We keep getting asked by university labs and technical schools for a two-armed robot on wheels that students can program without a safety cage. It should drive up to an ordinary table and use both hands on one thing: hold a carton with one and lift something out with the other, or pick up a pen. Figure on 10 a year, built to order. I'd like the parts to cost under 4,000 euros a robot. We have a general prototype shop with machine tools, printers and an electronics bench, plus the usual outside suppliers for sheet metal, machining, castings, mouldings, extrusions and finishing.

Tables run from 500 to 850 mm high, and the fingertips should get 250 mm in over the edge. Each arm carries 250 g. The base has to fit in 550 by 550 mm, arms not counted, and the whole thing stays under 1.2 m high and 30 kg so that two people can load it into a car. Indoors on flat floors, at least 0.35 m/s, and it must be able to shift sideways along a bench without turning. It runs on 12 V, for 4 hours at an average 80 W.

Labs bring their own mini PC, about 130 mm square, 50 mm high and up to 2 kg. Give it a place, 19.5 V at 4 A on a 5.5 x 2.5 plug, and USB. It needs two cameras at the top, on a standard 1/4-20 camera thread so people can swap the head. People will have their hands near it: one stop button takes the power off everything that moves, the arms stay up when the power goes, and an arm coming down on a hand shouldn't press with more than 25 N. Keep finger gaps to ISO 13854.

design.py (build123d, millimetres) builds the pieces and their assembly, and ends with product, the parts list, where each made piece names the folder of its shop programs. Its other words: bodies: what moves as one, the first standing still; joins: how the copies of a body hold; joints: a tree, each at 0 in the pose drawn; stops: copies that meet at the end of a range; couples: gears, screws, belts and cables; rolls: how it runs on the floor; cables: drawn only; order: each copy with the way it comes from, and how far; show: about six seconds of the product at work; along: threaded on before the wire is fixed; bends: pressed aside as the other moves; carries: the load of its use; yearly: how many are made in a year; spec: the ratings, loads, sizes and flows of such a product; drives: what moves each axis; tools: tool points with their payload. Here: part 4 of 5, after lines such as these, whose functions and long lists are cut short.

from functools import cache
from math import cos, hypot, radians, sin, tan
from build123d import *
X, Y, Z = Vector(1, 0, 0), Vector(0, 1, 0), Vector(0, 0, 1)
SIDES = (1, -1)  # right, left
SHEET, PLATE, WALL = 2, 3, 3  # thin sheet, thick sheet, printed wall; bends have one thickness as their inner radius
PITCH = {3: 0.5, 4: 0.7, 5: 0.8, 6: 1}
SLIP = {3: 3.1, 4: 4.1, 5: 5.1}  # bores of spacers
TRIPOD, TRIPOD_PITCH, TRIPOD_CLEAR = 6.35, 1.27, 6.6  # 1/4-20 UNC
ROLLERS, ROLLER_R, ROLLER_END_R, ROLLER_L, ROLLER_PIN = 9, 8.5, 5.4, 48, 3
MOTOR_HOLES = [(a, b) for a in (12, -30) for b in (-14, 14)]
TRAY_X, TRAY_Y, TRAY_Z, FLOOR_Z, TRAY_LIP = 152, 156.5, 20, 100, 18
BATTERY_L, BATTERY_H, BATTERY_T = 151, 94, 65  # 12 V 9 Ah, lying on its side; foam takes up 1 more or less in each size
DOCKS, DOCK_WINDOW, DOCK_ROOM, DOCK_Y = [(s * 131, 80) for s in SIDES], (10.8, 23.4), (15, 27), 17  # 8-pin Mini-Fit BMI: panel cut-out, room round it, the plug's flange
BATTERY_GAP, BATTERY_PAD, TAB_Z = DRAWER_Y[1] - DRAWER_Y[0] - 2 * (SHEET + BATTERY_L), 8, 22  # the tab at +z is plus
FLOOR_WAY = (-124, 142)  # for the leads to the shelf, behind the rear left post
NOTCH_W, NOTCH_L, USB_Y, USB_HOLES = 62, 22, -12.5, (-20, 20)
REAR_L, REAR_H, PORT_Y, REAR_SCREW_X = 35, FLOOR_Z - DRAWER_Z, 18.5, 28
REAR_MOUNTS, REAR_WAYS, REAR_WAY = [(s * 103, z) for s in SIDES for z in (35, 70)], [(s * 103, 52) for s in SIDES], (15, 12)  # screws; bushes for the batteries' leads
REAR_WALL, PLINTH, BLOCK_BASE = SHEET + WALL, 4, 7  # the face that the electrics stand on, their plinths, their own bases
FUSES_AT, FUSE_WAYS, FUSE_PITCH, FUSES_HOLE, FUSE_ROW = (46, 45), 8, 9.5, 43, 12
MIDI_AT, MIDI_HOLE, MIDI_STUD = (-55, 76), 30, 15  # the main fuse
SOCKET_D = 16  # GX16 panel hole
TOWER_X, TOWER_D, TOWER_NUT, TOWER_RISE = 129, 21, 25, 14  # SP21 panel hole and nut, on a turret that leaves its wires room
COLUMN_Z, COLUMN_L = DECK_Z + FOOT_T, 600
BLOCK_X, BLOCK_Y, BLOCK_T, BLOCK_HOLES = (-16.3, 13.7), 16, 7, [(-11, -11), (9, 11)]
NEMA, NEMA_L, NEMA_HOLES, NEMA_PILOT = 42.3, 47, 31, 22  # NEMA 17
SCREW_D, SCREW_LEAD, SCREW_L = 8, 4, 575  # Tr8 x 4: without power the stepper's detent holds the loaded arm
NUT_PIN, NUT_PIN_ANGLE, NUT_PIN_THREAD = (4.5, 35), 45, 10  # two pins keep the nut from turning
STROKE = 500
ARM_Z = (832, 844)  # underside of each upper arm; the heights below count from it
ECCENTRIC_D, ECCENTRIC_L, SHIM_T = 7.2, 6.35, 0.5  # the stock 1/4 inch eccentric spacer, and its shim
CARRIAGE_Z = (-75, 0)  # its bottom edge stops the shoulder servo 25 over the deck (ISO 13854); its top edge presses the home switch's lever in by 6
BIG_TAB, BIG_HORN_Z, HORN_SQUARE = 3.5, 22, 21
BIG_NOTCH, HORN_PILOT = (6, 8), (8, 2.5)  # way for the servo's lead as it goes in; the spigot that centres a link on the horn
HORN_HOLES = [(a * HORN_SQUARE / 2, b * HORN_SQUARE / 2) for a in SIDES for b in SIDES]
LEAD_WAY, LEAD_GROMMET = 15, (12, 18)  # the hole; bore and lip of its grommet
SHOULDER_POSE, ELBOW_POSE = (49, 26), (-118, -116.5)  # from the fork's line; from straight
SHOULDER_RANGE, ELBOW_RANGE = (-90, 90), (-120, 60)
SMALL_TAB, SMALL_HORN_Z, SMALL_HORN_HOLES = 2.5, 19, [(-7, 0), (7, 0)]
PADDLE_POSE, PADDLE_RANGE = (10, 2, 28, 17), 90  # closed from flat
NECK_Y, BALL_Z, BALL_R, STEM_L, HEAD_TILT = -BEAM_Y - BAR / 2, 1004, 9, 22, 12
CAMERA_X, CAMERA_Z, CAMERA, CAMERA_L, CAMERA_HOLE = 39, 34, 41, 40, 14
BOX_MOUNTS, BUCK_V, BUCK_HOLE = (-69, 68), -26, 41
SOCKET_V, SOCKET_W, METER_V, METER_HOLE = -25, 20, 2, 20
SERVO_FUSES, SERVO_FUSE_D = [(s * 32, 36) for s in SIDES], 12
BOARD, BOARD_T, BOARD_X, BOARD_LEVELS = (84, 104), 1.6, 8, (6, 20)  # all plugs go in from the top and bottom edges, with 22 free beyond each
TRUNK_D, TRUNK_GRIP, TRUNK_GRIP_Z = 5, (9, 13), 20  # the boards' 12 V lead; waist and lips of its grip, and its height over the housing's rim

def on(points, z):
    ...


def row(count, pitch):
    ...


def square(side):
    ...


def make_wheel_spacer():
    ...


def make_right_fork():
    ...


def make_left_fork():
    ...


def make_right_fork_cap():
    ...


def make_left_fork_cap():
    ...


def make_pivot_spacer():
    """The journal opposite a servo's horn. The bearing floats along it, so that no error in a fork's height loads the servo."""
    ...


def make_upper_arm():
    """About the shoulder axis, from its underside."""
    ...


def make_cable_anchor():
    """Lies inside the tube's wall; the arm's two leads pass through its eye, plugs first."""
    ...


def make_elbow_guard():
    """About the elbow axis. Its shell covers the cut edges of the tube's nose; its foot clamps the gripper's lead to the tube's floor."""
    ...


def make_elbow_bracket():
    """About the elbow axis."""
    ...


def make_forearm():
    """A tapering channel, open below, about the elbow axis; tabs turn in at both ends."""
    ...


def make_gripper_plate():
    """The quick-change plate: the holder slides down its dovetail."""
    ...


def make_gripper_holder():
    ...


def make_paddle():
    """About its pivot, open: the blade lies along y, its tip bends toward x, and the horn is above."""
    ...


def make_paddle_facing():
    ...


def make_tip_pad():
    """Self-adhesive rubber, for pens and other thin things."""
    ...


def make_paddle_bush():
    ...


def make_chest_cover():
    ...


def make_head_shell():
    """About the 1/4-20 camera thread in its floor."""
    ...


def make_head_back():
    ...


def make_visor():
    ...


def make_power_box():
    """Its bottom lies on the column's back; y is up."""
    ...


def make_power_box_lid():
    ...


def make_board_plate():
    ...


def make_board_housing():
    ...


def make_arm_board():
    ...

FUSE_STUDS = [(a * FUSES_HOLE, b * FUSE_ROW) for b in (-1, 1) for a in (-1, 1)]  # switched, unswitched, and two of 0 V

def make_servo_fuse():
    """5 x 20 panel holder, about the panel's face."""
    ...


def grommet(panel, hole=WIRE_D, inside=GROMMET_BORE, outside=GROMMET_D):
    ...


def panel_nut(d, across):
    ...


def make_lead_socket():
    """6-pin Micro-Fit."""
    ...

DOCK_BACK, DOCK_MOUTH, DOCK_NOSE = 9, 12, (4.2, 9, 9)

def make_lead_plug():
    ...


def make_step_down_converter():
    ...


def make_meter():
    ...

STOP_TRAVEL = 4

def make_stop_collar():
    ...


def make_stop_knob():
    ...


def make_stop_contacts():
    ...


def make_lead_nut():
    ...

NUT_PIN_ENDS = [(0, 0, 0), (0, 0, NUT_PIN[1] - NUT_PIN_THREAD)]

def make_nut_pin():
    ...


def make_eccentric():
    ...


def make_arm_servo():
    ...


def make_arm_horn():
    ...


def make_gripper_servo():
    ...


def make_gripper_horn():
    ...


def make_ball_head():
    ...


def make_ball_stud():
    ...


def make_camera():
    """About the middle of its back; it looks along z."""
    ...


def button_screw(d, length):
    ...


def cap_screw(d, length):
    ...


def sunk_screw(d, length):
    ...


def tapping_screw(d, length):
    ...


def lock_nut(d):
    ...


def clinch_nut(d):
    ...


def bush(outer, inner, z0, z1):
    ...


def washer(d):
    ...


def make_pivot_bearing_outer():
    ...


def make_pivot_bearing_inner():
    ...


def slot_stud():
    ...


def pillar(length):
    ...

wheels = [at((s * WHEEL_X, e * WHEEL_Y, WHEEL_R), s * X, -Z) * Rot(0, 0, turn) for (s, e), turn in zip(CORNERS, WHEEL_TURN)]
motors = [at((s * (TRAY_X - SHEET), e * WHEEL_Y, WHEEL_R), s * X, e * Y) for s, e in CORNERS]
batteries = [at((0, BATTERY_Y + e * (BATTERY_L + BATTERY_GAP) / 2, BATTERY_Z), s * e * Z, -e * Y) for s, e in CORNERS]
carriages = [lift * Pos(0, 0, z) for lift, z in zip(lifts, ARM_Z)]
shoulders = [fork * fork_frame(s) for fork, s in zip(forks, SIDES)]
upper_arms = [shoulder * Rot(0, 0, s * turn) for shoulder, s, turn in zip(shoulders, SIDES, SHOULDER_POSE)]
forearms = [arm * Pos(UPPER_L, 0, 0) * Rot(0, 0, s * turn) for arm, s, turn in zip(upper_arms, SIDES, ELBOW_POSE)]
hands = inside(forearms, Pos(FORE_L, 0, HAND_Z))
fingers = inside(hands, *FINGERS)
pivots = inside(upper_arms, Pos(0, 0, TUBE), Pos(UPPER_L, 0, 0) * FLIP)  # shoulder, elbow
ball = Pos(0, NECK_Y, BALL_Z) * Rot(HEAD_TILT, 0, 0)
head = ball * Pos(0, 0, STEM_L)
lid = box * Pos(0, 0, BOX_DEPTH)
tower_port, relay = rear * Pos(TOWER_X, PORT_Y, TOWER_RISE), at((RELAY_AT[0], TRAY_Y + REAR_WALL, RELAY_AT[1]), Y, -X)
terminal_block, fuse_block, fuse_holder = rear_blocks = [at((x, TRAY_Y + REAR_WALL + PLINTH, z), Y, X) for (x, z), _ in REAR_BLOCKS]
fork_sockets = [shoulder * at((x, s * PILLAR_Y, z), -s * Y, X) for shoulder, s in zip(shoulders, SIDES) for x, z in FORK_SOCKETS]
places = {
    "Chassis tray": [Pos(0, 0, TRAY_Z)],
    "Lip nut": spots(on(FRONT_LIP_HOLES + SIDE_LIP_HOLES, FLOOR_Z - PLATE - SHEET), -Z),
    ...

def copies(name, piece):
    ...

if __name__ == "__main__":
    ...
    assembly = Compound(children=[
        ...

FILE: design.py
        *copies("V wheel screw", button_screw(5, 30)),  # V wheel screw
        *copies("Wheel spacer", make_wheel_spacer()),  # Wheel spacer
        *copies("Eccentric", make_eccentric()),  # Eccentric
        *copies("Wheel shim", bush(10, SLIP[5], 0, SHIM_T)),  # Wheel shim
        *copies("V wheel nut", lock_nut(5)),  # V wheel nut
        *copies("Right fork", make_right_fork()),  # Right fork
        *copies("Left fork", make_left_fork()),  # Left fork
        *copies("Root insert", bush(5, 4, -8, 0)),  # Root insert
        *copies("Root screw", sunk_screw(4, 12)),  # Root screw
        *copies("Lead nut", make_lead_nut()),  # Lead nut
        *copies("Nut pin", make_nut_pin()),  # Nut pin
        *copies("Lead nut screw", button_screw(3, 8)),  # Lead nut screw
        *copies("Nut pin washer", washer(3)),  # Nut pin washer
        *copies("Nut pin screw", button_screw(3, 8)),  # Nut pin screw
        *copies("Servo insert", bush(4, 3, -5, 0)),  # Servo insert
        *copies("Shoulder servo", make_arm_servo()),  # Shoulder servo
        *copies("Shoulder servo screw", button_screw(3, 8)),  # Shoulder servo screw
        *copies("Shoulder horn", make_arm_horn()),  # Shoulder horn
        *copies("Shoulder horn screw", button_screw(3, 8)),  # Shoulder horn screw
        *copies("Right fork cap", make_right_fork_cap()),  # Right fork cap
        *copies("Left fork cap", make_left_fork_cap()),  # Left fork cap
        *copies("Cap insert", bush(5, 4, -8, 0)),  # Cap insert
        *copies("Fork cap washer", washer(4)),  # Fork cap washer
        *copies("Fork cap screw", cap_screw(4, 16)),  # Fork cap screw
        *copies("Pivot spacer", make_pivot_spacer()),  # Pivot spacer
        *copies("Pivot bearing outer", make_pivot_bearing_outer()),  # Pivot bearing outer
        *copies("Pivot bearing inner", make_pivot_bearing_inner()),  # Pivot bearing inner
        *copies("Pivot screw", button_screw(4, 16)),  # Pivot screw
        *copies("Pivot nut", clinch_nut(4)),  # Pivot nut
        *copies("Upper arm", make_upper_arm()),  # Upper arm
        *copies("Cable anchor", make_cable_anchor()),  # Cable anchor
        *copies("Anchor screw", tapping_screw(2.9, 9.5)),  # Anchor screw
        *copies("Elbow guard", make_elbow_guard()),  # Elbow guard
        *copies("Guard screw", button_screw(3, 8)),  # Guard screw
        *copies("Elbow servo", make_arm_servo()),  # Elbow servo
        *copies("Elbow servo screw", button_screw(3, 8)),  # Elbow servo screw
        *copies("Elbow horn", make_arm_horn()),  # Elbow horn
        *copies("Elbow horn screw", cap_screw(3, 8)),  # Elbow horn screw
        *copies("Elbow bracket", make_elbow_bracket()),  # Elbow bracket
        *copies("Elbow grommet", grommet(PLATE, LEAD_WAY, *LEAD_GROMMET)),  # Elbow grommet
        *copies("Fork socket", make_lead_socket()),  # Fork socket
        *copies("Fork plug", make_lead_plug()),  # Fork plug
        *copies("Wrist socket", make_lead_socket()),  # Wrist socket
        *copies("Wrist plug", make_lead_plug()),  # Wrist plug
        *copies("Forearm", make_forearm()),  # Forearm
        *copies("Forearm nut", clinch_nut(3)),  # Forearm nut
        *copies("Forearm screw", button_screw(3, 8)),  # Forearm screw
        *copies("Gripper plate", make_gripper_plate()),  # Gripper plate
        *copies("Gripper plate screw", cap_screw(3, 10)),  # Gripper plate screw
        *copies("Gripper holder", make_gripper_holder()),  # Gripper holder
        *copies("Lock insert", bush(4, 3, -5, 0)),  # Lock insert
        *copies("Lock screw", button_screw(3, 10)),  # Lock screw
        *copies("Gripper servo", make_gripper_servo()),  # Gripper servo
        *copies("Gripper servo screw", tapping_screw(2.9, 9.5)),  # Gripper servo screw
        *copies("Gripper horn", make_gripper_horn()),  # Gripper horn
        *copies("Paddle", make_paddle()),  # Paddle
        *copies("Paddle facing", make_paddle_facing()),  # Paddle facing
        *copies("Tip pad", make_tip_pad()),  # Tip pad
        *copies("Paddle screw", button_screw(3, 8)),  # Paddle screw
        *copies("Idler insert", bush(4, 3, -5, 0)),  # Idler insert
        *copies("Paddle bush", make_paddle_bush()),  # Paddle bush
        *copies("Idler screw", button_screw(3, 10)),  # Idler screw
        *copies("Chest stud", slot_stud()),  # Chest stud
        *copies("Chest cover", make_chest_cover()),  # Chest cover
        *copies("Ball head", make_ball_head()),  # Ball head
        *copies("Ball head screw", button_screw(TRIPOD, 9.5)),  # Ball head screw
        *copies("Ball stud", make_ball_stud()),  # Ball stud
        *copies("Head insert", bush(8, TRIPOD, -8, 0)),  # Head insert
        *copies("Head shell", make_head_shell()),  # Head shell
        *copies("Visor", make_visor()),  # Visor
        *copies("Head back", make_head_back()),  # Head back
        *copies("Head screw", tapping_screw(2.9, 13)),  # Head screw
        *copies("Camera", make_camera()),  # Camera
        *copies("Camera screw", button_screw(3, 8)),  # Camera screw
        *copies("Power box", make_power_box()),  # Power box
        *copies("Power box screw", button_screw(5, 8)),  # Power box screw
        *copies("Step down converter", make_step_down_converter()),  # Step down converter
        *copies("Converter screw", button_screw(3, 6)),  # Converter screw
        *copies("Lid nut", clinch_nut(3)),  # Lid nut
        *copies("Power box lid", make_power_box_lid()),  # Power box lid
        *copies("Lid screw", button_screw(3, 6)),  # Lid screw
        *copies("Meter", make_meter()),  # Meter
        *copies("Meter screw", button_screw(3, 6)),  # Meter screw
        *copies("Servo fuse", make_servo_fuse()),  # Servo fuse
        *copies("Servo fuse nut", panel_nut(SERVO_FUSE_D, 14)),  # Servo fuse nut
        *copies("Stop collar", make_stop_collar()),  # Stop collar
        *copies("Stop knob", make_stop_knob()),  # Stop knob
        *copies("Stop contacts", make_stop_contacts()),  # Stop contacts
        *copies("Board plate", make_board_plate()),  # Board plate
        *copies("Board plate screw", button_screw(5, 12)),  # Board plate screw
        *copies("Short pillar", pillar(BOARD_LEVELS[0])),  # Short pillar
        *copies("Long pillar", pillar(BOARD_LEVELS[1])),  # Long pillar
        *copies("Arm board", make_arm_board()),  # Arm board
        *copies("Board screw", button_screw(3, 6)),  # Board screw
        *copies("Board housing", make_board_housing()),  # Board housing
        *copies("Trunk grip", grommet(WALL, TRUNK_GRIP[0], TRUNK_D, TRUNK_GRIP[1])),  # Trunk grip
        *copies("Housing screw", tapping_screw(2.9, 13)),  # Housing screw
    ])


# ---------------------------------------------------------------- the product

STANDARD = {
    "BEARING 625": ["Screw bearing outer", "Screw bearing inner"],
    "CLINCH M3": ["Lip nut", "Forearm nut", "Lid nut"],
    "CLINCH M4": ["Drawer nut", "Cover nut", "Accessory nut", "Pivot nut"],
    "CLINCH M5": ["Floor nut"],
    "DIN1587 M5": ["Cap nut"],
    "DIN6799 3.2": ["Screw clip"],
    "INSERT M3x5": ["Rear lid insert", "Servo insert", "Lock insert", "Idler insert"],
    "INSERT M4x8": ["Cover insert", "Root insert", "Cap insert"],
    "ISO10511 M4": ["Strap nut"],
    "ISO7040 M5": ["Foot nut", "V wheel nut"],
    "ISO10642 M3x10": ["Stepper screw"],
    "ISO10642 M3x12": ["Block screw"],
    "ISO10642 M3x8": ["Side floor screw"],
    "ISO10642 M4x12": ["Root screw"],
    "ISO10642 M5x20": ["Column screw"],
    "ISO10642 M6x20": ["Beam foot screw"],
    "ISO4026 M5x6": ["Hub set screw"],
    "ISO4026 M5x8": ["Slot set screw"],
    "ISO4762 M3x10": ["Gripper plate screw"],
    "ISO4762 M3x6": ["Driver screw", "Module screw"],
    "ISO4762 M3x8": ["Elbow horn screw"],
    "ISO4762 M4x16": ["Fork cap screw"],
    "ISO7089 M3": ["Nut pin washer"],
    "ISO7089 M4": ["Fork cap washer"],
    "ISO7089 M5": ["Cap nut washer"],
    "ISO7089 M6": ["Post washer"],
    "ISO7380 M3x10": ["Lock screw", "Idler screw"],
    "ISO7380 M3x6": ["USB hub screw", "Converter screw", "Lid screw", "Meter screw", "Board screw"],
    "ISO7380 M3x8": ["Rear lid screw", "Lead nut screw", "Front floor screw", "Shoulder servo screw", "Elbow servo screw", "Shoulder horn screw", "Guard screw", "Forearm screw",
                     "Nut pin screw", "Paddle screw", "Camera screw"],
    "ISO7380 M4x10": ["Cover screw"],
    "ISO7380 M4x16": ["Pivot screw"],
    "ISO7380 M4x6": ["Accessory screw"],
    "ISO7380 M4x8": ["Motor screw", "Drawer screw"],
    "ISO7380 M5x10": ["Slot screw"],
    "ISO7380 M5x12": ["Shelf screw", "Board plate screw"],
    "ISO7380 M5x20": ["Deck screw", "Motor plate screw"],
    "ISO7380 M5x25": ["Foot bolt"],
    "ISO7380 M5x30": ["V wheel screw"],
    "ISO7380 M5x55": ["Wheel screw"],
    "ISO7380 M5x8": ["Floor bracket screw", "Power box screw"],
    "ISO7380 M6x16": ["Post screw"],
    "ISO7380 M6x20": ["Beam top screw"],
    "STANDOFF M3x6": ["Driver standoff", "Module standoff"],
    "STUD M4x10": ["Strap stud"],
    "TAPPING 2.2x13": ["Switch screw"],
    "TAPPING 2.9x13": ["Terminal screw", "Head screw", "Housing screw"],
    "TAPPING 2.9x9.5": ["Front plate screw", "Relay screw", "Anchor screw", "Gripper servo screw"],
}
PRINT, SHEET_METAL, PROFILE, BAR_STOCK = "PA12", "aluminium 5052-H32", "aluminium 6063-T6", "aluminium 6061-T6"
WHITE, BLACK, BRIGHT = "white plastic", "black plastic", "aluminium"
MADE = {
    (SHEET_METAL, BRIGHT): ["Chassis tray", "Bay floor", "Battery drawer", "Battery strap", "Front plate", "Backing plate", "Carriage plate", "Elbow bracket", "Forearm", "Power box", "Power box lid"],
    (SHEET_METAL, "white paint"): ["Column foot"],
    (SHEET_METAL, "black paint"): ["Motor plate"],
    (PROFILE, BRIGHT): ["Post", "Angle bracket", "Neck bracket", "Column beam", "Lift rail", "Upper arm"],
    (BAR_STOCK, BRIGHT): ["Wheel hub", "Wheel spacer", "Pivot spacer"],
    (BAR_STOCK, "black paint"): ["Bearing block"],
    ("brass C360", "brass"): ["Paddle bush"],
    ("acetal (POM)", WHITE): ["Deck"],
    ("foam", "black rubber"): ["Battery pad", "Strap pad"],
    ("rubber NR", WHITE): ["Paddle facing", "Tip pad"],
    ("acrylic", "clear"): ["Shelf"],
    ("acrylic", "#18181c clear"): ["Visor", "Board plate"],
    (PRINT, WHITE): ["Front cover", "Rear cover", "Rear lid", "Chest cover", "Head shell", "Head back", "Gripper plate", "Gripper holder", "Paddle"],
    (PRINT, BLACK): ["Right fork", "Left fork", "Right fork cap", "Left fork cap", "Switch holder", "Cable clip", "Cable anchor", "Elbow guard", "Board housing"],
    ("FR4", "red plastic"): ["Arm board"],
}


def thread(d, points, way, length, male=False, pitch=None):
    return [{"male": male, "d": d, "pitch": pitch or PITCH[d], "from": list(p), "to": list(Vector(p) + way * length)} for p in points]


def unit(name, finish, grams, material, threads=None, **more):
    return {"bought": name, "finish": finish, "grams": grams, "material": material, **({"threads": threads} if threads else {}), **more}


ORIGIN = [(0, 0, 0)]
GEAR_MOTOR, STEPPER = "4058 worm gear motor 12 V 80 rpm 1.5 N m, 3 A, stall 7 A, cross-drilled shaft in two ball bearings", "NEMA 17 stepper motor 0.45 N m 1.5 A"
ARM_SERVO = "analogue quarter-scale servo 4.8 to 6 V, at 5 V 2 N m stall 3 A, with round horn"
HAND_SERVO = "analogue standard servo 4.8 to 6 V, at 5 V 0.9 N m stall 1.5 A, with round horn"
# Both front wheels have one hand and both rear wheels the other: to go sideways, the front pair turns against the rear pair.
FRONT_WHEEL, REAR_WHEEL = "mecanum wheel 100 mm, right hand", "mecanum wheel 100 mm, left hand"
LEAD_SCREW, BALL_HEAD = "Tr8x4 lead screw with flange nut, one end machined and grooved", "mini ball head with clamp knob, 1/4-20 stud"
STOP_BUTTON, HOME_SWITCH = "22 mm latching emergency stop button, twist to release", "lever microswitch 20 x 10 x 6.4, 5 A"
V_WHEEL = "V wheel 24 mm on two 625 ball bearings, 11 mm across them"
PIVOT_BEARING, LEAD_CONNECTOR = "flanged ball bearing F688ZZ, 8 x 16 x 5", "Micro-Fit 3.0 connector, keyed and latching, 6 pins of 5 A, with snap-in panel ears"
BOUGHT = {
    "Gear motor": unit(GEAR_MOTOR, "zinc steel", 340, "zinc", thread(4, on(MOTOR_HOLES, 0), -Z, 8)),
    "Motor shaft": unit(GEAR_MOTOR, "steel", 22, "steel"),
    "Hub pin": unit("slotted spring pin ISO 8752 3 x 20", "blackened steel", 0.7, "spring steel"),
    "Front wheel": unit(FRONT_WHEEL, BRIGHT, 250, "aluminium"),
    "Rear wheel": unit(REAR_WHEEL, BRIGHT, 250, "aluminium"),
    "Front roller": unit(FRONT_WHEEL, "black rubber", 14, "rubber"),
    "Rear roller": unit(REAR_WHEEL, "black rubber", 14, "rubber"),
    "Battery": unit("sealed lead-acid battery 12 V 9 Ah", BLACK, 2650, "ABS"),
    "Battery fuse": unit("push-on fuse holder for a 6.3 mm tab, with 15 A blade fuse", "red plastic", 6, "PA6"),
    "Wheel driver": unit("dual MOSFET H-bridge motor driver 65 x 51, 12 V 2 x 12 A, PWM and direction inputs, current limit, upright terminals", "green plastic", 30, "FR4"),
    "Base controller": unit("Arduino Uno R3 controller board", "blue plastic", 25, "FR4"),
    "Step up converter": unit("step-up converter module 12 V to 19.5 V 4 A", "blue plastic", 65, "FR4"),
    "Step down converter": unit("adjustable step-down converter 12 V to 5 V 20 A, set to 5.8 V", BRIGHT, 280, "aluminium", thread(3, [(s * BUCK_HOLE, 0, 0) for s in SIDES], Z, 5)),
    "USB hub": unit("self-powered 5-port USB hub, 12 V in, 5 V 2.5 A out, none of it from the host", BLACK, 35, "ABS", thread(3, [(x, 0, 0) for x in USB_HOLES], Z, 6)),
    "USB plug": unit("moulded USB A plug of the arm boards' lead", "#2a4fc0 plastic", 6, "PVC"),
    "Angled plug": unit("moulded right-angle USB A plug of the base controller's lead", "blue plastic", 6, "PVC"),
    "Host plug": unit("moulded USB A plug of the hub's host lead", "grey plastic", 6, "PVC"),
    "Controller plug": unit("moulded USB B plug of the base controller's lead", "blue plastic", 7, "PVC"),
    "Computer plug": unit("moulded DC plug 5.5 x 2.5, 5 A", BLACK, 7, "PVC"),
    "Relay": unit("power relay 12 V 70 A, with coil diode and mounting tab", BLACK, 38, "PA6"),
    "Fuse holder": unit("bolt-down MIDI fuse holder with 50 A fuse", BLACK, 35, "PA6"),
    "Fuse block": unit("8-way mini blade fuse block 80 A, split feed and 0 V bar, with fuses of 15, 15, 10, 2, 15, 3, 5 and 2 A", BLACK, 70, "PA6"),
    "Dock socket": unit("Mini-Fit BMI blind-mate socket, 8 pins of 13 A, with snap-in panel ears", BLACK, 5, "PA6"),
    "Dock plug": unit("Mini-Fit BMI blind-mate plug, self-aligning, 8 pins of 13 A, with snap-in panel ears", BLACK, 5, "PA6"),
    "Terminal block": unit("terminal block, 12 screws on one 100 A bar", BLACK, 55, "PA6"),
    "Servo fuse": unit("panel fuse holder 5 x 20 with 10 A fuse", BLACK, 7, "PA6", thread(SERVO_FUSE_D, ORIGIN, -Z, 11, True, 1)),
    "Servo fuse nut": unit("M12 x 1 panel nut", "chrome", 1.4, "brass", thread(SERVO_FUSE_D, ORIGIN, Z, 3, pitch=1)),
    "Tower socket": unit("SP21 panel socket, keyed, 7 pins of 15 A", BLACK, 14, "PA6", thread(TOWER_D, ORIGIN, -Z, 10, True, 1) + thread(TOWER_D, [(0, 0, 3)], Z, 9, True, 1)),
    "Tower nut": unit("M21 x 1 panel nut", BLACK, 2, "PA6", thread(TOWER_D, ORIGIN, Z, 3, pitch=1)),
    "Tower plug": unit("SP21 cable plug, keyed, 7 pins of 15 A", BLACK, 28, "PA6", thread(TOWER_D, [(0, 0, 4)], Z, 8, pitch=1)),
    **{f"{where} socket": unit(LEAD_CONNECTOR, BLACK, 1.5, "PA6") for where in ("Fork", "Wrist")},
    **{f"{where} plug": unit(LEAD_CONNECTOR, BLACK, 1, "PA6") for where in ("Fork", "Wrist")},
    "Wall grommet": unit("rubber grommet, 21 mm hole, 2 mm panel", "black rubber", 1, "rubber", flexible=True),
    "Floor grommet": unit("rubber grommet, 21 mm hole, 3 mm panel", "black rubber", 1, "rubber", flexible=True),
    "Elbow grommet": unit("rubber grommet, 15 mm hole, 3 mm panel", "black rubber", 0.6, "rubber", flexible=True),
    "Cord grip": unit("split rubber cord grip for 4.5 mm cable, 9 mm opening", "white plastic", 1, "rubber", flexible=True),
    "Trunk grip": unit("split rubber cord grip for 5 mm cable, 9 mm opening, 3 mm panel", "black rubber", 0.5, "rubber", flexible=True),
    "Socket": unit("GX16 panel socket, keyed, 4 pins of 5 A", "chrome", 11, "zinc", thread(SOCKET_D, ORIGIN, -Z, 9, True, 1) + thread(SOCKET_D, [(0, 0, 2)], Z, 5, True, 1)),
    "Charge port": unit("GX16 charge socket, keyed, 2 pins of 7 A", "chrome", 11, "zinc", thread(SOCKET_D, ORIGIN, -Z, 9, True, 1)),
    "Socket nut": unit("M16 x 1 panel nut", "chrome", 3, "brass", thread(SOCKET_D, ORIGIN, Z, 3, pitch=1)),
    "Plug": unit("GX16 cable plug, keyed, 4 pins of 5 A", "chrome", 17, "zinc", thread(SOCKET_D, [(0, 0, 2.5)], Z, 4.5, pitch=1)),
    "Meter": unit("green LED battery meter 12 V", BLACK, 16, "ABS", thread(3, [(s * METER_HOLE, 0, 0) for s in SIDES], Z, 5)),
    "Stop collar": unit(STOP_BUTTON, "yellow plastic", 14, "PA6", thread(22, ORIGIN, -Z, 14, True, 1)),
    "Stop knob": unit(STOP_BUTTON, "red plastic", 12, "PA6"),
    "Stop contacts": unit("switch contact block, normally closed, 10 A, with ring nut", BLACK, 28, "PA6", thread(22, ORIGIN, Z, 13, pitch=1)),
    "Slot nut": unit("T-slot nut M5 with spring ball, for 1 inch profile", "zinc steel", 5, "steel", thread(5, [(0, 0, 1.5)], -Z, 6.2)),
    "Chest stud": unit("T-slot stud M5 x 32 with spring ball", "zinc steel", 7, "steel", thread(5, [(0, 0, 4)], Z, 28, True)),
    "Stepper": unit(STEPPER, "black paint", 300, "steel", thread(3, on(square(NEMA_HOLES), 0), Z, 5)),
    "Stepper rotor": unit(STEPPER, "steel", 70, "steel"),
    "Coupling": unit("clamp coupling 5 to 8 mm, 19 x 25", "#1f4fb0 paint", 16, "aluminium"),
    "Lead screw": unit(LEAD_SCREW, "steel", 180, "stainless steel 304"),
    "Lead nut": unit(LEAD_SCREW, "brass", 13, "brass"),
    "Nut pin": unit("round spacer 4.5 x 35, tapped M3 at both ends", "steel", 3.5, "steel", thread(3, NUT_PIN_ENDS, Z, NUT_PIN_THREAD)),
    "Deck sleeve": unit("round spacer 8 x 5.3 x 10", BRIGHT, 0.8, "aluminium"),
    "V wheel": unit(V_WHEEL, BLACK, 11, "acetal (POM)"),
    "V wheel core": unit(V_WHEEL, "steel", 3, "steel"),
    "Eccentric": unit("eccentric spacer for V wheels, 6.35 mm", "steel", 4, "steel"),
    "Wheel shim": unit("shim DIN 988 5 x 10 x 0.5", "steel", 0.2, "steel"),
    "Pivot bearing outer": unit(PIVOT_BEARING, "steel", 3, "steel"),
    "Pivot bearing inner": unit(PIVOT_BEARING, "steel", 1.4, "steel"),
    "Home switch": unit(HOME_SWITCH, BLACK, 2, "PA6"),
    "Switch lever": unit(HOME_SWITCH, "steel", 0.2, "spring steel", flexible=True),
    "Shoulder servo": unit(ARM_SERVO, BLACK, 145, "PA6"),
    "Elbow servo": unit(ARM_SERVO, BLACK, 145, "PA6"),
    "Shoulder horn": unit(ARM_SERVO, "black paint", 15, "aluminium", thread(3, on(HORN_HOLES, BIG_HORN_Z), -Z, 4)),
    "Elbow horn": unit(ARM_SERVO, "black paint", 15, "aluminium", thread(3, on(HORN_HOLES, BIG_HORN_Z), -Z, 4)),
    "Gripper servo": unit(HAND_SERVO, BLACK, 52, "PA6"),
    "Gripper horn": unit(HAND_SERVO, "black paint", 6, "aluminium", thread(3, on(SMALL_HORN_HOLES, SMALL_HORN_Z), -Z, 4)),
    "Ball head": unit(BALL_HEAD, "black paint", 55, "aluminium", thread(TRIPOD, ORIGIN, Z, 9, pitch=TRIPOD_PITCH)),
    "Ball head screw": unit("button head screw 1/4-20 x 3/8", "zinc steel", 3.5, "steel", thread(TRIPOD, ORIGIN, -Z, 9.5, True, TRIPOD_PITCH)),
    "Ball stud": unit(BALL_HEAD, "chrome", 25, "steel", thread(TRIPOD, [(0, 0, STEM_L)], Z, 6, True, TRIPOD_PITCH)),
    "Head insert": unit("knurled heat-set insert 1/4-20 x 8", "brass", 1.2, "brass", thread(TRIPOD, ORIGIN, -Z, 8, pitch=TRIPOD_PITCH)),
    "Camera": unit("industrial USB camera 5 V 1 W, M12 lens", "black paint", 70, "aluminium", thread(3, [(k * CAMERA_HOLE, k * CAMERA_HOLE, 0) for k in SIDES], Z, 6)),
    **{name: unit(f"hexagon pillar M3 x {length}, male and female", "brass", length / 5, "brass", thread(3, ORIGIN, -Z, 6, True) + thread(3, [(0, 0, length)], -Z, 5))
       for name, length in zip(("Short pillar", "Long pillar"), BOARD_LEVELS)},
}
pieces = {name: {"folder": name.lower().replace(" ", "_"), "material": material, "finish": finish} for (material, finish), names in MADE.items() for name in names}
pieces |= {name: {"bought": standard, **({"finish": "zinc steel"} if standard.startswith("ISO") else {})} for standard, names in STANDARD.items() for name in names} | BOUGHT
for name in ("Head shell", "Head back"):
    pieces[name]["inside"] = "black paint"
for name in ("Battery pad", "Strap pad"):
    pieces[name]["flexible"] = True


def named(name, share=0, shares=1):
    """The names of a piece's copies, or of one of several equal shares of them."""
    count = len(places[name]) // shares
    return [f"{name}-{k + 1}" for k in range(share * count, (share + 1) * count)]


def share(names, k, shares):
    return [copy for name in names for copy in named(name, k, shares)]


def spot(frame, *point):
    return (frame * Pos(*point)).position


def heading(frame, way=Z):
    return spot(frame, *way) - frame.position


def hinge(name, parent, frame, way=Z, **more):
    return {"name": name, "type": "hinge", "on": parent, "moves": name, "at": frame.position, "axis": heading(frame, way), **more}


def paired(name, hosts, how="press"):
    """Each copy of a piece joined to its host; the hosts share the copies evenly."""
    return [[copy, host, how] for k, host in enumerate(hosts) for copy in named(name, k, len(hosts))]


HANDS = ("right", "left")
WHEELS = [f"{end} {hand} wheel" for end in ("front", "rear") for hand in HANDS]
FORKS, CAPS = ["Right fork-1", "Left fork-1"], ["Right fork cap-1", "Left fork cap-1"]
RIMS, TYRES = share(["Front wheel", "Rear wheel"], 0, 1), share(["Front roller", "Rear roller"], 0, 1)
PADDLES = [f"{hand} {paddle} paddle" for hand, two in zip(HANDS, (("outer", "inner"), ("inner", "outer"))) for paddle in two]
LIFT_LOW = [COLUMN_Z + BLOCK_T - CARRIAGE_Z[0] - z for z in ARM_Z]

# Speeds are the motors' own, unloaded: at its rated torque a shoulder brings the stretched, loaded arm up to speed at about 480 degrees a second squared.
# A lift that comes down on something presses with only its own weight for 25 mm; then the captive nut draws it on. The driver's 0.25 A stalls it at 41 N either way:
# upward that is 25 N at the tool, 50 N for both arms, where 76 N would lift a wheel. It needs 25 N with its payload.
bodies, joints, drives, couples, stops = {"base": []}, [], [], [], []
for k, wheel in enumerate(WHEELS):
    bodies[wheel] = [RIMS[k]] + share(["Motor shaft", "Wheel hub", "Hub set screw", "Hub pin", "Wheel screw"], k, 4)
    joints.append({**hinge(wheel, "base", wheels[k]), "axis": X})
    drives.append({"joint": wheel, "by": share(["Gear motor", "Motor shaft"], k, 4), "rated": 1.5, "peak": 3.5, "speed": 480, "brake": True})
for k, frame in enumerate(places["Front roller"] + places["Rear roller"]):
    roller = f"roller {k + 1}"
    bodies[roller] = [TYRES[k]]
    joints.append(hinge(roller, WHEELS[k // ROLLERS], frame))
for k, (hand, s) in enumerate(zip(HANDS, SIDES)):
    lift, screw, shoulder, elbow = (f"{hand} {part}" for part in ("lift", "screw", "shoulder", "elbow"))
    bodies[screw] = share(["Lead screw", "Screw clip", "Coupling", "Stepper rotor", "Screw bearing inner"], k, 2)
    bodies[lift] = [FORKS[k], CAPS[k], f"Pivot bearing outer-{2 * k + 1}"] + share(
        ["Carriage plate", "V wheel core", "V wheel screw", "Wheel spacer", "Eccentric", "Wheel shim", "V wheel nut", "Root insert", "Root screw", "Lead nut", "Nut pin", "Lead nut screw",
         "Nut pin washer", "Nut pin screw", "Servo insert", "Shoulder servo", "Shoulder servo screw", "Cap insert", "Fork cap washer", "Fork cap screw", "Fork socket", "Fork plug"], k, 2)
    bodies[shoulder] = share(["Upper arm", "Shoulder horn", "Shoulder horn screw", "Pivot spacer", "Pivot bearing inner", "Pivot screw", "Pivot nut", "Cable anchor", "Anchor screw",
                              "Elbow guard", "Guard screw", "Elbow servo", "Elbow servo screw"], k, 2)
    bodies[elbow] = [f"Pivot bearing outer-{2 * k + 2}"] + share(
        ["Elbow bracket", "Elbow grommet", "Elbow horn", "Elbow horn screw", "Forearm", "Forearm nut", "Forearm screw", "Gripper plate", "Gripper plate screw", "Gripper holder",
         "Lock insert", "Lock screw", "Gripper servo", "Gripper servo screw", "Idler insert", "Paddle bush", "Idler screw", "Wrist socket", "Wrist plug"], k, 2)
    joints += [
        {**hinge(lift, "base", carriages[k]), "type": "slide", "range": [LIFT_LOW[k], LIFT_LOW[k] + STROKE]},
        hinge(screw, "base", carriages[k]),
        hinge(shoulder, lift, shoulders[k], s * Z, range=[limit - SHOULDER_POSE[k] for limit in SHOULDER_RANGE]),
        hinge(elbow, shoulder, forearms[k], s * Z, range=[limit - ELBOW_POSE[k] for limit in ELBOW_RANGE]),
    ]
    for n in range(4 * k, 4 * k + 4):
        guide = f"guide wheel {n + 1}"
        bodies[guide] = [f"V wheel-{n + 1}"]
        joints.append(hinge(guide, lift, places["V wheel"][n]))
        couples.append({"follows": guide, "drive": lift, "between": [f"V wheel-{n + 1}", f"Lift rail-{k + 1}"], "friction": True})
    stops += [{"joint": lift, "at": LIFT_LOW[k], "between": share(["Carriage plate", "Bearing block"], k, 2)},
              {"joint": lift, "at": LIFT_LOW[k] + STROKE, "between": [f"Carriage plate-{k + 1}", "Motor plate-1"]}]
    couples.append({"follows": screw, "drive": lift, "ratio": -360 / SCREW_LEAD, "between": share(["Lead screw", "Lead nut"], k, 2), "unit": True})
    drives += [
        {"joint": lift, "by": share(["Stepper", "Stepper rotor"], k, 2), "rated": 28, "peak": 41, "speed": 30},
        {"joint": shoulder, "by": share(["Shoulder servo", "Shoulder horn"], k, 2), "rated": 0.8, "peak": 2, "speed": 300},
        {"joint": elbow, "by": share(["Elbow servo", "Elbow horn"], k, 2), "rated": 0.8, "peak": 2, "speed": 300},
    ]
for k, paddle in enumerate(PADDLES):
    bodies[paddle] = share(["Paddle", "Paddle facing", "Tip pad", "Gripper horn", "Paddle screw"], k, 4)
    joints.append(hinge(paddle, f"{HANDS[k // 2]} elbow", fingers[k], -Z, range=[-PADDLE_POSE[k], PADDLE_RANGE - PADDLE_POSE[k]]))
    drives.append({"joint": paddle, "by": share(["Gripper servo", "Gripper horn"], k, 4), "rated": 0.3, "peak": 0.9, "speed": 300})
bodies["neck"] = share(["Ball stud", "Head insert", "Head shell", "Visor", "Head back", "Head screw", "Camera", "Camera screw"], 0, 1)
bodies["stop button"] = ["Stop knob-1"]
joints += [
    {**hinge("neck", "base", ball), "type": "ball", "range": {"tilt": [-13, 13], "lean": [-20, 20], "turn": [-90, 90]}, "holds_by": ["Ball head-1", "Ball stud-1"]},
    {**hinge("stop button", "base", places["Stop knob"][0], -Z), "type": "slide", "range": [0, STOP_TRAVEL], "holds_by": ["Stop collar-1", "Stop knob-1"]},
]
stops += [{"joint": "stop button", "at": end, "between": ["Stop knob-1", "Stop collar-1"]} for end in (0, STOP_TRAVEL)]

# Cap nuts and the hub, wheel, motor, horn, pivot, lead nut, nut pin and idler screws go in with thread locker, the pivot and screw bearings with retaining compound.
joins = (
    paired("Lip nut", ["Chassis tray-1"]) + paired("Drawer nut", ["Chassis tray-1"]) + paired("Driver standoff", ["Chassis tray-1"]) + paired("Module standoff", ["Front plate-1"])
    + paired("Cover insert", ["Front cover-1"]) + paired("Cover nut", ["Battery drawer-1"]) + paired("Floor nut", ["Bay floor-1"])
    + paired("Cord grip", ["Deck-1"]) + paired("Lid nut", ["Power box-1"])
    + paired("Battery fuse", named("Battery")) + paired("Screw bearing outer", named("Bearing block")) + paired("Screw bearing inner", named("Lead screw"))
    + paired("Coupling", named("Lead screw"), "clamp") + paired("Coupling", named("Stepper rotor"), "clamp")
    + paired("Root insert", FORKS) + paired("Servo insert", FORKS) + paired("Cap insert", FORKS)
    + paired("Pivot bearing outer", [CAPS[0], "Elbow bracket-1", CAPS[1], "Elbow bracket-2"])
    + paired("Forearm nut", named("Forearm")) + paired("Lock insert", named("Gripper plate")) + paired("Idler insert", named("Gripper holder"))
    + [["Head insert-1", "Head shell-1", "press"], ["Visor-1", "Head shell-1", "glue"], ["Battery pad-1", "Battery-1", "glue"]]
    + paired("Strap pad", named("Battery strap"), "glue") + paired("Paddle facing", named("Paddle"), "glue") + paired("Tip pad", named("Paddle"), "glue")
    + paired("Hub pin", named("Wheel hub")) + paired("Pivot nut", named("Upper arm")) + paired("Accessory nut", ["Bay floor-1"]) + paired("Trunk grip", ["Board housing-1"])
    + paired("Fork socket", FORKS, "snap") + paired("Wrist socket", named("Gripper plate"), "snap")
    + paired("Dock socket", ["Chassis tray-1"], "snap") + paired("Dock plug", ["Rear cover-1"], "snap") + paired("Strap stud", ["Battery drawer-1"]) + paired("Rear lid insert", ["Rear lid-1"])
    + [[fork, nut, "rests"] for fork, nut in zip(FORKS, named("Lead nut"))] + paired("Angled plug", ["USB hub-1"])
    + paired("USB plug", ["USB hub-1"]) + paired("Controller plug", ["Base controller-1"]) + paired("Host plug", ["Shelf-1"], "rests") + paired("Computer plug", ["Shelf-1"], "rests")
)


def put(copies_, way=Z, travel=30, **more):
    """Steps that bring copies in along a direction of their own; those that come the same way share a step."""
    steps = {}
    for copy in named(copies_) if isinstance(copies_, str) else copies_:
        name, _, number = copy.rpartition("-")
        direction = heading(places[name][int(number) - 1], way)
        steps.setdefault(tuple(round(v, 4) + 0 for v in direction), []).append(copy)
    return [{"put": names, "from": direction, "travel": travel, **more} for direction, names in steps.items()]


def together(names, way, travel):
    return [{"put": names, "from": way, "travel": travel}]


def group(name, steps, **way):
    return [{"group": name, "steps": steps}, {"put": ["@" + name], **way}]


def under_lips(name, middle, out):
    """Clinch nuts come in through the open top, and are pressed in from inside."""
    steps = []
    for copy, place in zip(named(name), places[name]):
        inward = middle - place.position
        inward -= heading(place) * inward.dot(heading(place))
        steps.append({"put": [copy], "path": [heading(place) * 8, inward * 0.5, out]})
    return steps


def some(name, first, last):
    return named(name)[first:last]


def chassis_steps():
    steps = [{"put": ["Chassis tray-1"]}] + under_lips("Lip nut", Vector(0, 0, FLOOR_Z), Z * 60) + under_lips("Drawer nut", Vector(0, 0, FLOOR_Z), Z * 100)
    steps += put("Driver standoff", -Z) + put(some("Wall grommet", 0, 2), -Z) + put("Dock socket", -Z)
    for k in range(4):
        steps.append({"put": share(["Gear motor", "Motor shaft"], k, 4), "path": [heading(motors[k]) * -45, heading(motors[k], X) * -20, Z * 100]})
    steps += put("Motor screw") + put("Wheel driver") + put("Driver screw")
    plate = [{"put": ["Front plate-1"]}] + put("Module standoff", -Z) + put("Base controller") + put("Step up converter") + put("Module screw")
    plate += put("Controller plug", travel=12) + put("USB hub", travel=50) + put("USB hub screw") + put("Angled plug", travel=12)
    nose = [{"put": ["Front cover-1"]}] + put("Cover insert") + group("front plate", plate, **{"from": -Z, "travel": 60}) + put("Front plate screw")
    return steps + group("nose", nose, **{"from": -Y, "travel": 40}) + put(some("Cover screw", 0, 2), travel=40)


def drawer_steps():
    """Batteries and rear cover are built and wired on the bench, the batteries' fuses last; the drawer plugs itself in as it goes home."""
    tail = [{"put": ["Rear cover-1"]}] + put("Tower socket") + [{"put": ["Tower nut-1"], "path": [Z * (-TOWER_RISE - 2.5), Y * 40]}]
    tail += put("Charge port") + put(["Socket nut-3"], travel=12) + put("Dock plug", -Z, 40)
    tail += put("Terminal block", travel=40) + put("Fuse block", travel=40) + put("Fuse holder", travel=40) + put("Terminal screw") + put("Relay", travel=40) + put("Relay screw")
    steps = [{"put": ["Battery drawer-1"]}] + put("Strap stud", -Z) + put("Cover nut") + group("tail", tail, **{"from": Y, "travel": 20}) + put(some("Cover screw", 2, 6), travel=40)
    steps += [{"put": [copy], "from": Z, "travel": 100} for copy in named("Battery", 0, 2) + named("Battery pad") + named("Battery", 1, 2)]
    for k, strap in enumerate(named("Battery strap")):
        steps += group(f"strap {k + 1}", [{"put": [strap]}] + put(named("Strap pad", k, 2), travel=20), **{"from": Z, "travel": 90})
    steps += put("Strap nut", travel=90) + [{"put": [fuse], "path": [heading(battery, -X) * 9, heading(battery, Y) * 30]} for fuse, battery in zip(named("Battery fuse"), batteries)]
    steps += group("rear lid", [{"put": ["Rear lid-1"]}] + put("Rear lid insert"), **{"from": Y, "travel": 30}) + put("Rear lid screw")
    return group("drawer", steps, **{"from": Y, "travel": 330}) + put("Drawer screw", travel=50)


def wheel_steps():
    steps = put("Wheel hub", travel=40) + put("Hub pin") + put("Hub set screw")
    for k in range(4):
        steps += together([RIMS[k]] + TYRES[k * ROLLERS:(k + 1) * ROLLERS], heading(wheels[k]), 40)
    return steps + put("Wheel screw", travel=70)


def screw_steps(k):
    """On the bench, the bearing is pressed onto the journal by its inner ring and clipped, then into the block by its outer ring."""
    mine = lambda name: named(name, k, 2)
    steps = together(mine("Lead screw") + mine("Lead nut"), Z, 30) + put(mine("Nut pin")) + put(mine("Lead nut screw"))
    return steps + together(mine("Screw bearing outer") + mine("Screw bearing inner"), -Z, 20) + put(mine("Screw clip"), -X, 10) + put(mine("Bearing block"), -Z)

def column_steps():
    steps = [{"put": ["Column foot-1"]}] + put("Column beam") + put(["Lift rail-1"]) + put(["Lift rail-2"]) + put("Column screw") + put("Beam foot screw")
    for k, (hand, s) in enumerate(zip(HANDS, SIDES)):
        steps += group(f"{hand} screw", screw_steps(k), path=[Z * 5, s * X * 60])
    return steps + put("Block screw")


def bay_steps():
    """Shelf and deck get their brackets, and the deck its column, on the bench, where a straight driver reaches their undersides."""
    steps = [{"put": ["Bay floor-1"]}] + put("Floor nut") + put("Accessory nut") + put("Accessory screw") + put("Floor grommet") + put("Post") + together(some("Slot nut", 0, 8), Z, 270)
    steps += put(some("Angle bracket", 0, 8), X) + put(some("Slot screw", 0, 8)) + put("Floor bracket screw")
    shelf = [{"put": ["Shelf-1"]}] + put(some("Angle bracket", 8, 12)) + put("Shelf screw") + put(some("Cap nut washer", 0, 4)) + put(some("Cap nut", 0, 4))
    steps += together(some("Slot nut", 8, 12), Z, 160) + group("shelf", shelf, **{"from": Z, "travel": 160}) + put(some("Slot screw", 8, 12))
    deck = [{"put": ["Deck-1"]}] + put("Cord grip") + put(some("Angle bracket", 12, 20)[::2]) + put(some("Angle bracket", 12, 20)[1::2])
    deck += put("Deck sleeve") + put("Deck screw") + put(some("Cap nut washer", 4, 12)) + put(some("Cap nut", 4, 12))
    deck += group("column", column_steps(), **{"from": Z, "travel": 30}) + put("Foot bolt", travel=35) + put("Backing plate", -Z) + put("Foot nut")
    steps += together(some("Slot nut", 12, 20), Z, 40) + group("deck", deck, **{"from": Z, "travel": 40})
    return steps + put("Post washer") + put("Post screw") + put(some("Slot screw", 12, 20))


def carriage_steps(k):
    mine = lambda name: named(name, k, 2)
    steps = [{"put": [FORKS[k]]}] + put(mine("Root insert")) + put(mine("Servo insert")) + put(mine("Cap insert"))
    steps += put(mine("Carriage plate"), -X) + put(mine("Root screw")) + put(mine("Wheel spacer"), -Z) + put(mine("Eccentric"), -Z) + put(mine("Wheel shim"), -Z)
    for n in range(4 * k, 4 * k + 4):
        steps += together(share(["V wheel", "V wheel core"], n, 8), heading(carriages[k], -X), 30)
    return steps + put(mine("V wheel screw"), travel=40) + put(mine("V wheel nut"), travel=15)


def hand_steps(k):
    mine = lambda name: named(name, k, 2)
    steps = [{"put": mine("Gripper holder")}] + put(mine("Idler insert"))
    for n in (2 * k, 2 * k + 1):
        steps += together(share(["Gripper servo", "Gripper horn"], n, 4), heading(fingers[n]), 60) + put(named("Gripper servo screw", n, 4))
    steps += put(mine("Paddle"), Y, 50) + put(mine("Paddle facing"), Z, 70) + put(mine("Tip pad"))
    return steps + put(mine("Paddle screw")) + put(mine("Paddle bush")) + put(mine("Idler screw"))


def arm_steps(k):
    """The elbow's bearing is pressed into the loose bracket, which joins the forearm; the forearm then drops over the horn's spigot."""
    mine = lambda name: named(name, k, 2)
    bearing = lambda n: together([f"Pivot bearing outer-{n}", f"Pivot bearing inner-{n}"], heading(pivots[n - 1]), 30)
    journal = lambda n: put([f"Pivot spacer-{n}"]) + put([f"Pivot screw-{n}"])
    shoulder, elbow = 2 * k + 1, 2 * k + 2
    bracket = [{"put": mine("Elbow bracket")}] + bearing(elbow) + put(mine("Elbow grommet"))
    forearm = [{"put": mine("Forearm")}] + put(mine("Forearm nut")) + group(f"{HANDS[k]} elbow bracket", bracket, **{"from": heading(forearms[k], -X), "travel": 30})
    plate = [{"put": mine("Gripper plate")}] + put(mine("Lock insert")) + together(mine("Wrist socket") + mine("Wrist plug"), Z, 30)
    forearm += put(mine("Forearm screw")) + group(f"{HANDS[k]} gripper plate", plate, **{"from": heading(hands[k], X), "travel": 40}) + put(mine("Gripper plate screw"))
    upper = [{"put": mine("Upper arm")}]
    upper += [{"put": [f"Pivot nut-{n}"], "path": [heading(pivots[n - 1]) * -6, heading(upper_arms[k], end) * 40]} for n, end in ((shoulder, -X), (elbow, X))]
    upper += put(mine("Cable anchor"), -X, 60) + put(mine("Anchor screw"))
    upper += put(mine("Elbow guard"), X) + put(mine("Guard screw"), travel=60) + together(mine("Elbow servo") + mine("Elbow horn"), Z, 60) + put(mine("Elbow servo screw"))
    upper += group(f"{HANDS[k]} forearm", forearm, path=[Z * (HORN_PILOT[1] + 0.5), heading(forearms[k], X) * 90]) + put(mine("Elbow horn screw")) + journal(elbow)
    steps = together(mine("Shoulder servo") + mine("Shoulder horn"), Z, 120) + put(mine("Shoulder servo screw"))
    steps += group(f"{HANDS[k]} arm", upper, **{"from": Z, "travel": 90}) + put(mine("Shoulder horn screw"), travel=70)
    steps += group(f"{HANDS[k]} fork cap", [{"put": [CAPS[k]]}] + bearing(shoulder), **{"from": Z, "travel": 40}) + journal(shoulder)
    steps += put(mine("Fork cap washer")) + put(mine("Fork cap screw"))
    steps += group(f"{HANDS[k]} gripper", hand_steps(k), **{"from": Z, "travel": 70}) + put(mine("Lock screw"))
    for n in (2 * k, 2 * k + 1):
        steps += together(share(["Fork socket", "Fork plug"], n, 4), heading(fork_sockets[n], -Z), 30)
    return steps


def housing_steps():
    """Each slot nut stays on its spring ball at the height where it is set."""
    steps = together(some("Slot nut", 25, 27), Z, 560) + together(some("Slot nut", 27, 28), Z, 360) + together(some("Slot nut", 23, 25), Z, 340)
    steps += together(some("Slot nut", 28, 29), Z, 130) + put("Cable clip") + put(some("Slot screw", 23, 25))
    steps += put("Board plate") + put("Board plate screw") + put("Short pillar") + put(["Arm board-1"]) + put("Long pillar") + put(["Arm board-2"]) + put("Board screw")
    housing = [{"put": ["Board housing-1"]}] + together(["Trunk grip-1"], -Y, 40)
    steps += group("board housing", housing, **{"from": Y, "travel": 60}) + put("Housing screw", travel=20)
    shell = [{"put": ["Power box-1"]}] + under_lips("Lid nut", lid.position, Y * 60) + put(["Wall grommet-3"], -Z) + put("Socket") + put(some("Socket nut", 0, 2), travel=15)
    steps += group("power box", shell, **{"from": Y, "travel": 30}) + put("Power box screw", travel=60) + put("Step down converter", travel=60) + put("Converter screw", travel=20)
    steps += together(["Stop collar-1", "Stop knob-1"], Z, 20) + [{"put": ["Stop contacts-1"], "path": [Z * -16, Y * 50]}]
    cover = [{"put": ["Power box lid-1"]}] + put("Meter") + put("Meter screw") + put("Servo fuse", travel=40) + put("Servo fuse nut", travel=40)
    return steps + group("lid", cover, **{"from": Y, "travel": 50}) + put("Lid screw") + put("Plug")


def lift_steps():
    steps = []
    for k, hand in enumerate(HANDS):
        steps += group(f"{hand} carriage", carriage_steps(k), **{"from": Z, "travel": 260})
    steps += put("Nut pin washer") + put("Nut pin screw")
    steps += put("Coupling", travel=40) + together(some("Slot nut", 21, 23), Z, 30) + put("Switch holder", X) + put(some("Slot screw", 21, 23))
    for k, s in enumerate(SIDES):
        steps += together(share(["Home switch", "Switch lever"], k, 2), s * X, 30)
    motors_ = [{"put": ["Motor plate-1"]}] + [step for k in range(2) for step in together(share(["Stepper", "Stepper rotor"], k, 2), Z, 40)] + put("Stepper screw")
    return steps + put("Switch screw") + group("steppers", motors_, **{"from": Z, "travel": 40}) + put("Motor plate screw", travel=70) + put("Beam top screw", travel=70)


def head_steps():
    steps = together(some("Slot nut", 29, 32), Z, 620) + put("Slot set screw") + together(named("Chest stud"), Z, 200) + together(some("Slot nut", 20, 21), Z, 30)
    neck = [{"put": ["Neck bracket-1"]}] + together(["Ball head-1", "Ball stud-1"], Z, 30) + put("Ball head screw")
    steps += group("ball head", neck, **{"from": -Y, "travel": 40}) + put(some("Slot screw", 20, 21))
    steps += put("Chest cover", -Y, 50) + put(some("Cap nut", 12, 14))
    back = [{"put": ["Head back-1"]}] + put("Camera", travel=50) + put("Camera screw")
    shell = [{"put": ["Head shell-1"]}] + put("Head insert") + put("Visor", Y, 60) + group("cameras", back, **{"from": heading(head, Y), "travel": 50}) + put("Head screw", travel=40)
    return steps + group("head", shell, **{"from": heading(head), "travel": 30})


order = (chassis_steps() + wheel_steps() + group("bay", bay_steps(), **{"from": Z, "travel": 30}) + put("Front floor screw") + put("Side floor screw")
         + housing_steps() + lift_steps() + head_steps() + arm_steps(0) + arm_steps(1)
         + drawer_steps() + put("Tower plug") + put("USB plug") + together(["Host plug-1", "Computer plug-1"], Y, 100))


def cable(d, colour, *runs):
    """Each run is a body and the points of the cable on it; the cable passes each point toward the next."""
    points = [(body, Vector(p)) for body, run in runs for p in run]
    ways = [(b - a).normalized() for (_, a), (_, b) in zip(points, points[1:])]
    ways = [ways[0], *[(a + b).normalized() for a, b in zip(ways, ways[1:])], ways[-1]]
    return {"d": d, "finish": f"{colour} plastic", "through": [[body, p, way] for (body, p), way in zip(points, ways)]}


def fixed(d, colour, points, side=1):
    return cable(d, colour, ("base", [(side * x, y, z) for x, y, z in points]))


def through(frame, *points):
    return [spot(frame, *p) for p in points]


def behind(*points):
    """In the rear cover: y counts from the tray's rear wall."""
    return [(x, TRAY_Y + y, z) for x, y, z in points]


def before(*points):
    """In the front cover: y counts from the tray's front wall."""
    return [(x, y - TRAY_Y, z) for x, y, z in points]


def sided(side, points):
    return [(side * x, y, z) for x, y, z in points]


def lane(x, z):
    """Through a grommet of the tray's front wall, and over the gear motor behind it."""
    return [(x, -TRAY_Y - 1, z), (x, -120, z)]


def fuse_way(n, pole):
    """The plus screw (1) or the 0 V screw (-1) of a way of the fuse block, counted from 1, and the point where its wire has left the lug."""
    x = row(FUSE_WAYS, FUSE_PITCH)[n - 1]
    return through(fuse_block, (x, -FUSE_ROW * pole, 15), (x, -(FUSE_ROW + 2) * pole, 19))


# Rails and leads. Red and black wires run singly, from pole to pole; jacketed cables carry their own return, and the orange servo leads have three cores.
#   Batteries: four of 12 V 9 Ah in parallel, each behind a 15 A fuse on its plus tab; 4 mm2, red to the main fuse, black to the 0 V bars. All of this rides on the drawer.
#   Main fuse, 50 A; 4 mm2 to the fuse block's unswitched bar, 6 mm2 to the relay, and on to the switched bar. With the tower plug and the drawer pulled the robot is dead.
#   12 V switched by the 70 A relay, 49 A with all 14 motors stalled and the computer at full load:
#     ways 1 and 2, 15 A, 1.5 mm2: left and right dock (pins in pairs), wheel driver (2 x 12 A), each with two motors of 3 A, 7.5 A stalled on full batteries.
#       Speed and direction come from the base controller's pins 3 to 6 and 9 to 12.
#     way 3, 10 A, 1 mm2: right dock, step-up converter, 7.2 A.
#     way 4,  2 A, 0.5 mm2: right dock, USB hub, 1 A.
#     way 5, 15 A, 1.5 mm2: tower plug, black trunk, step-down converter (9.7 A) and meter.
#     way 6,  3 A, 0.75 mm2: tower plug, blue trunk, both arm boards' J1, 1 A. Steppers (0.25 A a phase): the A4988, J3. Home switches: J4.
#   12 V unswitched:
#     way 7,  5 A, 0.75 mm2: charge port, 2 A.
#     way 8,  2 A, 0.5 mm2: stop loop, in a jacket of its own: tower plug, stop button, tower plug, relay coil (0.15 A), 0 V.
#   5 V for the servos, 20 A: step-down converter; for each arm (9 A stalled) a 10 A fuse in the lid, a GX16 plug (pins in pairs) and 1 mm2 along the loom to its board's J2.
#     The converter is set to 5.8 V against the leads' drop (40 milliohms to a board, 190 on to an arm servo, 450 to a gripper servo):
#     each servo has 5.4 V at its rated torque, and 5.0 V when shoulder and elbow start together.
#     Each of the headers J5 to J8 has a shunt that the arm's controller reads, and a resettable fuse that holds half the servo's stall current (1.5 A, 0.75 A) and trips at stall.
#     The controller closes a paddle until it draws its rated 0.5 A (0.3 N m), and stops the pulses of any servo that stays over its rated current for 2 seconds.
#     The loom ends in the fork's two sockets: the lower for shoulder and elbow, the upper for a six-core lead to the wrist socket, where the gripper plugs in.
#   19.5 V, 4 A, limited by the step-up converter: 0.75 mm2 to the computer's plug on the shelf, and to nothing else.
#   USB: the host lead runs from the shelf to the hub, which feeds both cameras (black), the base controller (its only supply) and the arm boards
#     (blue, with a moulded two-way hub at its fork).
# The arm boards measure the 12 V rail. Below 10.5 V they refuse new moves and report it, so that the program can stop the rest.
FUSE_IN, FUSE_OUT = through(fuse_holder, (-MIDI_STUD, 0, 18), (MIDI_STUD, 0, 18))
SWITCHED, UNSWITCHED, *RETURNS = through(fuse_block, *on(FUSE_STUDS, 15))
GROUND = through(terminal_block, *[(x, -5.5, 10) for x in row(6, 11)])
CONTACTS, COIL = through(relay, (27, 0, 6), (27, 0, 20)), through(relay, (24, -8.5, 13), (24, 8.5, 13))
from_tower = lambda x, y: through(tower_port, (x, y, -10), (x - 3, 1.3 * y, -17), (-18, 1.6 * y + 3, -21.5 + x / 4))
cables = [
    fixed(5, "red", [FUSE_OUT] + behind((-28, 26, 77), (0, 14, 80), (28, 11, 83)) + [CONTACTS[0]]),
    fixed(5, "red", [CONTACTS[1]] + behind((26, 26, 81), (8, 28, 68)) + [SWITCHED]),
    fixed(4, "red", [FUSE_OUT] + behind((-28, 27, 73), (-4, 16, 68), (14, 14, 66.7), (66, 15, 66.7), (83, 23, 65)) + [UNSWITCHED]),
    fixed(5, "black", [GROUND[5]] + behind((-20, 26, 44), (-8, 28, 38)) + [RETURNS[0]]),
    fixed(2, "red", from_tower(4, -3) + behind((102, 22, 93), (88, 32, 93), (60, 32, 92), (42, 28, 90), (40, 19, 92)) + [COIL[1]]),
    fixed(2, "black", [COIL[0]] + behind((40, 19, 73), (42, 29, 66), (66, 33, 50), (78, 32, 36)) + fuse_way(8, -1)[::-1]),
    fixed(2.5, "red", fuse_way(7, 1) + behind((58, 31, 65), (20, 32, 70), (5, 24, 80), (2, PORT_Y, 91))),
    fixed(2.5, "black", fuse_way(7, -1) + behind((58, 32, 31), (10, 32, 31), (-6, 32, 48), (-5, 25, 78), (-2, PORT_Y, 91))),
]
for n, d, y, ends in ((8, 2, 26, [from_tower(4, 3)]), (6, 2.5, 29, [from_tower(-4, -3), from_tower(0, -5)]), (5, 3, 32, [from_tower(-4, 3), from_tower(0, 5)])):
    runs = (behind((92, y + 1, 65), (106, y, 72), (106, y - 2, 84)), behind((72, y, 31), (94, y, 33), (110, y, 44), (110, y, 80)))
    cables += [fixed(d, colour, fuse_way(n, pole) + run + end[::-1]) for colour, pole, run, end in zip(("red", "black"), (1, -1), runs, ends)]
for n, d, y, across in ((2, 3, 33, -4.2), (3, 2.5, 30, 2.1), (4, 2, 27.5, 6.3)):
    x = DOCKS[0][0] + across
    for colour, pole, run in (("red", 1, behind((50, y, 62), (96, y, 62), (114, y, 78))), ("black", -1, behind((50, y, 34), (100, y, 36), (115, y, 52), (118, y, 70)))):
        z = DOCKS[0][1] + 2.1 * pole
        cables.append(fixed(d, colour, fuse_way(n, pole) + run + behind((x - 4, 32, z), (x, DOCK_Y + DOCK_BACK, z))))
for colour, pole, run in (("red", 1, behind((-4, 31, 60), (-96, 31, 60), (-114, 32, 78))), ("black", -1, behind((0, 32, 33), (-96, 30, 38), (-114, 31, 54), (-118, 32, 70)))):
    z = DOCKS[1][1] + 2.1 * pole
    cables.append(fixed(3, colour, fuse_way(1, pole) + run + behind((DOCKS[1][0] + 5, 32, z), (DOCKS[1][0], DOCK_Y + DOCK_BACK, z))))
for k, s in enumerate(SIDES):
    way_x, way_z = REAR_WAYS[0]
    to_fuse = behind((102, 13, 58), (94, 13, 66), (76, 8, 66.7), (8, 8, 66.7), (-18, 10, 58), (-50, 18, 58), (-66, 27, 66)) if s > 0 else behind((-101, 16, 57), (-92, 25, 64), (-80, 29, 72))
    to_ground = behind((102, 18, 46), (97, 26, 38)) + [RETURNS[1]] if s > 0 else behind((-101, 17, 49), (-93, 26, 48), (-82, 27, 46)) + [GROUND[0]]
    poles = (("red", (40, BATTERY_H + 10, TAB_Z), 108.5, way_z + 2.3, to_fuse + [FUSE_IN]), ("black", (56, BATTERY_H + 5, -TAB_Z), 103, way_z - 2.3, to_ground))
    for colour, tab, x, z, end in poles:  # the rear battery lies the other way up, so the links cross
        a, b = (spot(battery, *tab) for battery in batteries[k::2])
        link = [a, *[Vector(s * x, p.Y, p.Z) for p in (a + (b - a) * 0.15, b + (a - b) * 0.15)], b]
        flank = [(107.5, b.Y + 8, b.Z), (107, 66, (3 * b.Z + z) / 4), (104, 110, z), (way_x, TRAY_Y - 8, z), (way_x, TRAY_Y + REAR_WALL, z)]
        cables += [fixed(4, colour, link), fixed(4, colour, [b] + sided(s, flank) + end)]
    # The tray's own leads keep outside the drawer's way, over the motors.
    cables += [fixed(3, colour, [(131, TRAY_Y - SHEET - DOCK_BACK, 80 + 2.1 * pole), (131, 120, 80 + 2.1 * pole), (126, 40, 84 + 2 * pole), (123, 12 + 3 * pole, 85 + pole), (126, 3 + 2.5 * pole, 85), (133.4, 2.5 * pole, 85)], s)
               for colour, pole in (("red", 1), ("black", -1))]
    cables += [fixed(2, colour, [(133.4, e * y, 85), (127, e * y, 81), (126, e * (y + 6), z + 10), (128, e * 22, z), (132, e * 28, z)], s)
               for e in SIDES for colour, y, z in (("red", 12.5, 61), ("black", 7.5, 39))]
    header = before((-90, -54, 70), (-100, -49, 84), (-120, -28, 80), (-128, -12, 76)) if s < 0 else before((-76, -54, 70), (-64, -48, 86), (-40, -39, 93), (-10, -35, 94), (90, -33, 93), (112, -27, 87), (126, -16, 78))
    cables.append(fixed(4, "grey", header + sided(s, lane(129.5, 75.5) + [(131, -60, 74), (122, -26, 68), (120, -12, 46), (125, -3, 31), (136.4, 0, 29)])))
along_tray = lambda x, z, middle: lane(x, z) + [(middle[0], y, middle[1]) for y in (-60, 60)]
to_shelf = lambda dx, plug: ([(FLOOR_WAY[0] + dx, FLOOR_WAY[1] + y, z) for y, z in ((-16, 84), (-3, 90), (0, 100), (0, 112))] + [(dx - 121, 144, 180), (dx - 108, 150 - dx, 232)]
                             + through(plug, (18, 8, 76), (6, 0, 50), (0, 0, 33)))
to_column = lambda dx, slot_y: [spot(tower_port, dx, 0, 54), (TOWER_X - 3 + dx, 171, 192), (118 + dx, 146, 244), (112 + dx, 137, 296), (86 + dx, slot_y + 16, 330), (70, slot_y, 349), (70, slot_y, 364)]
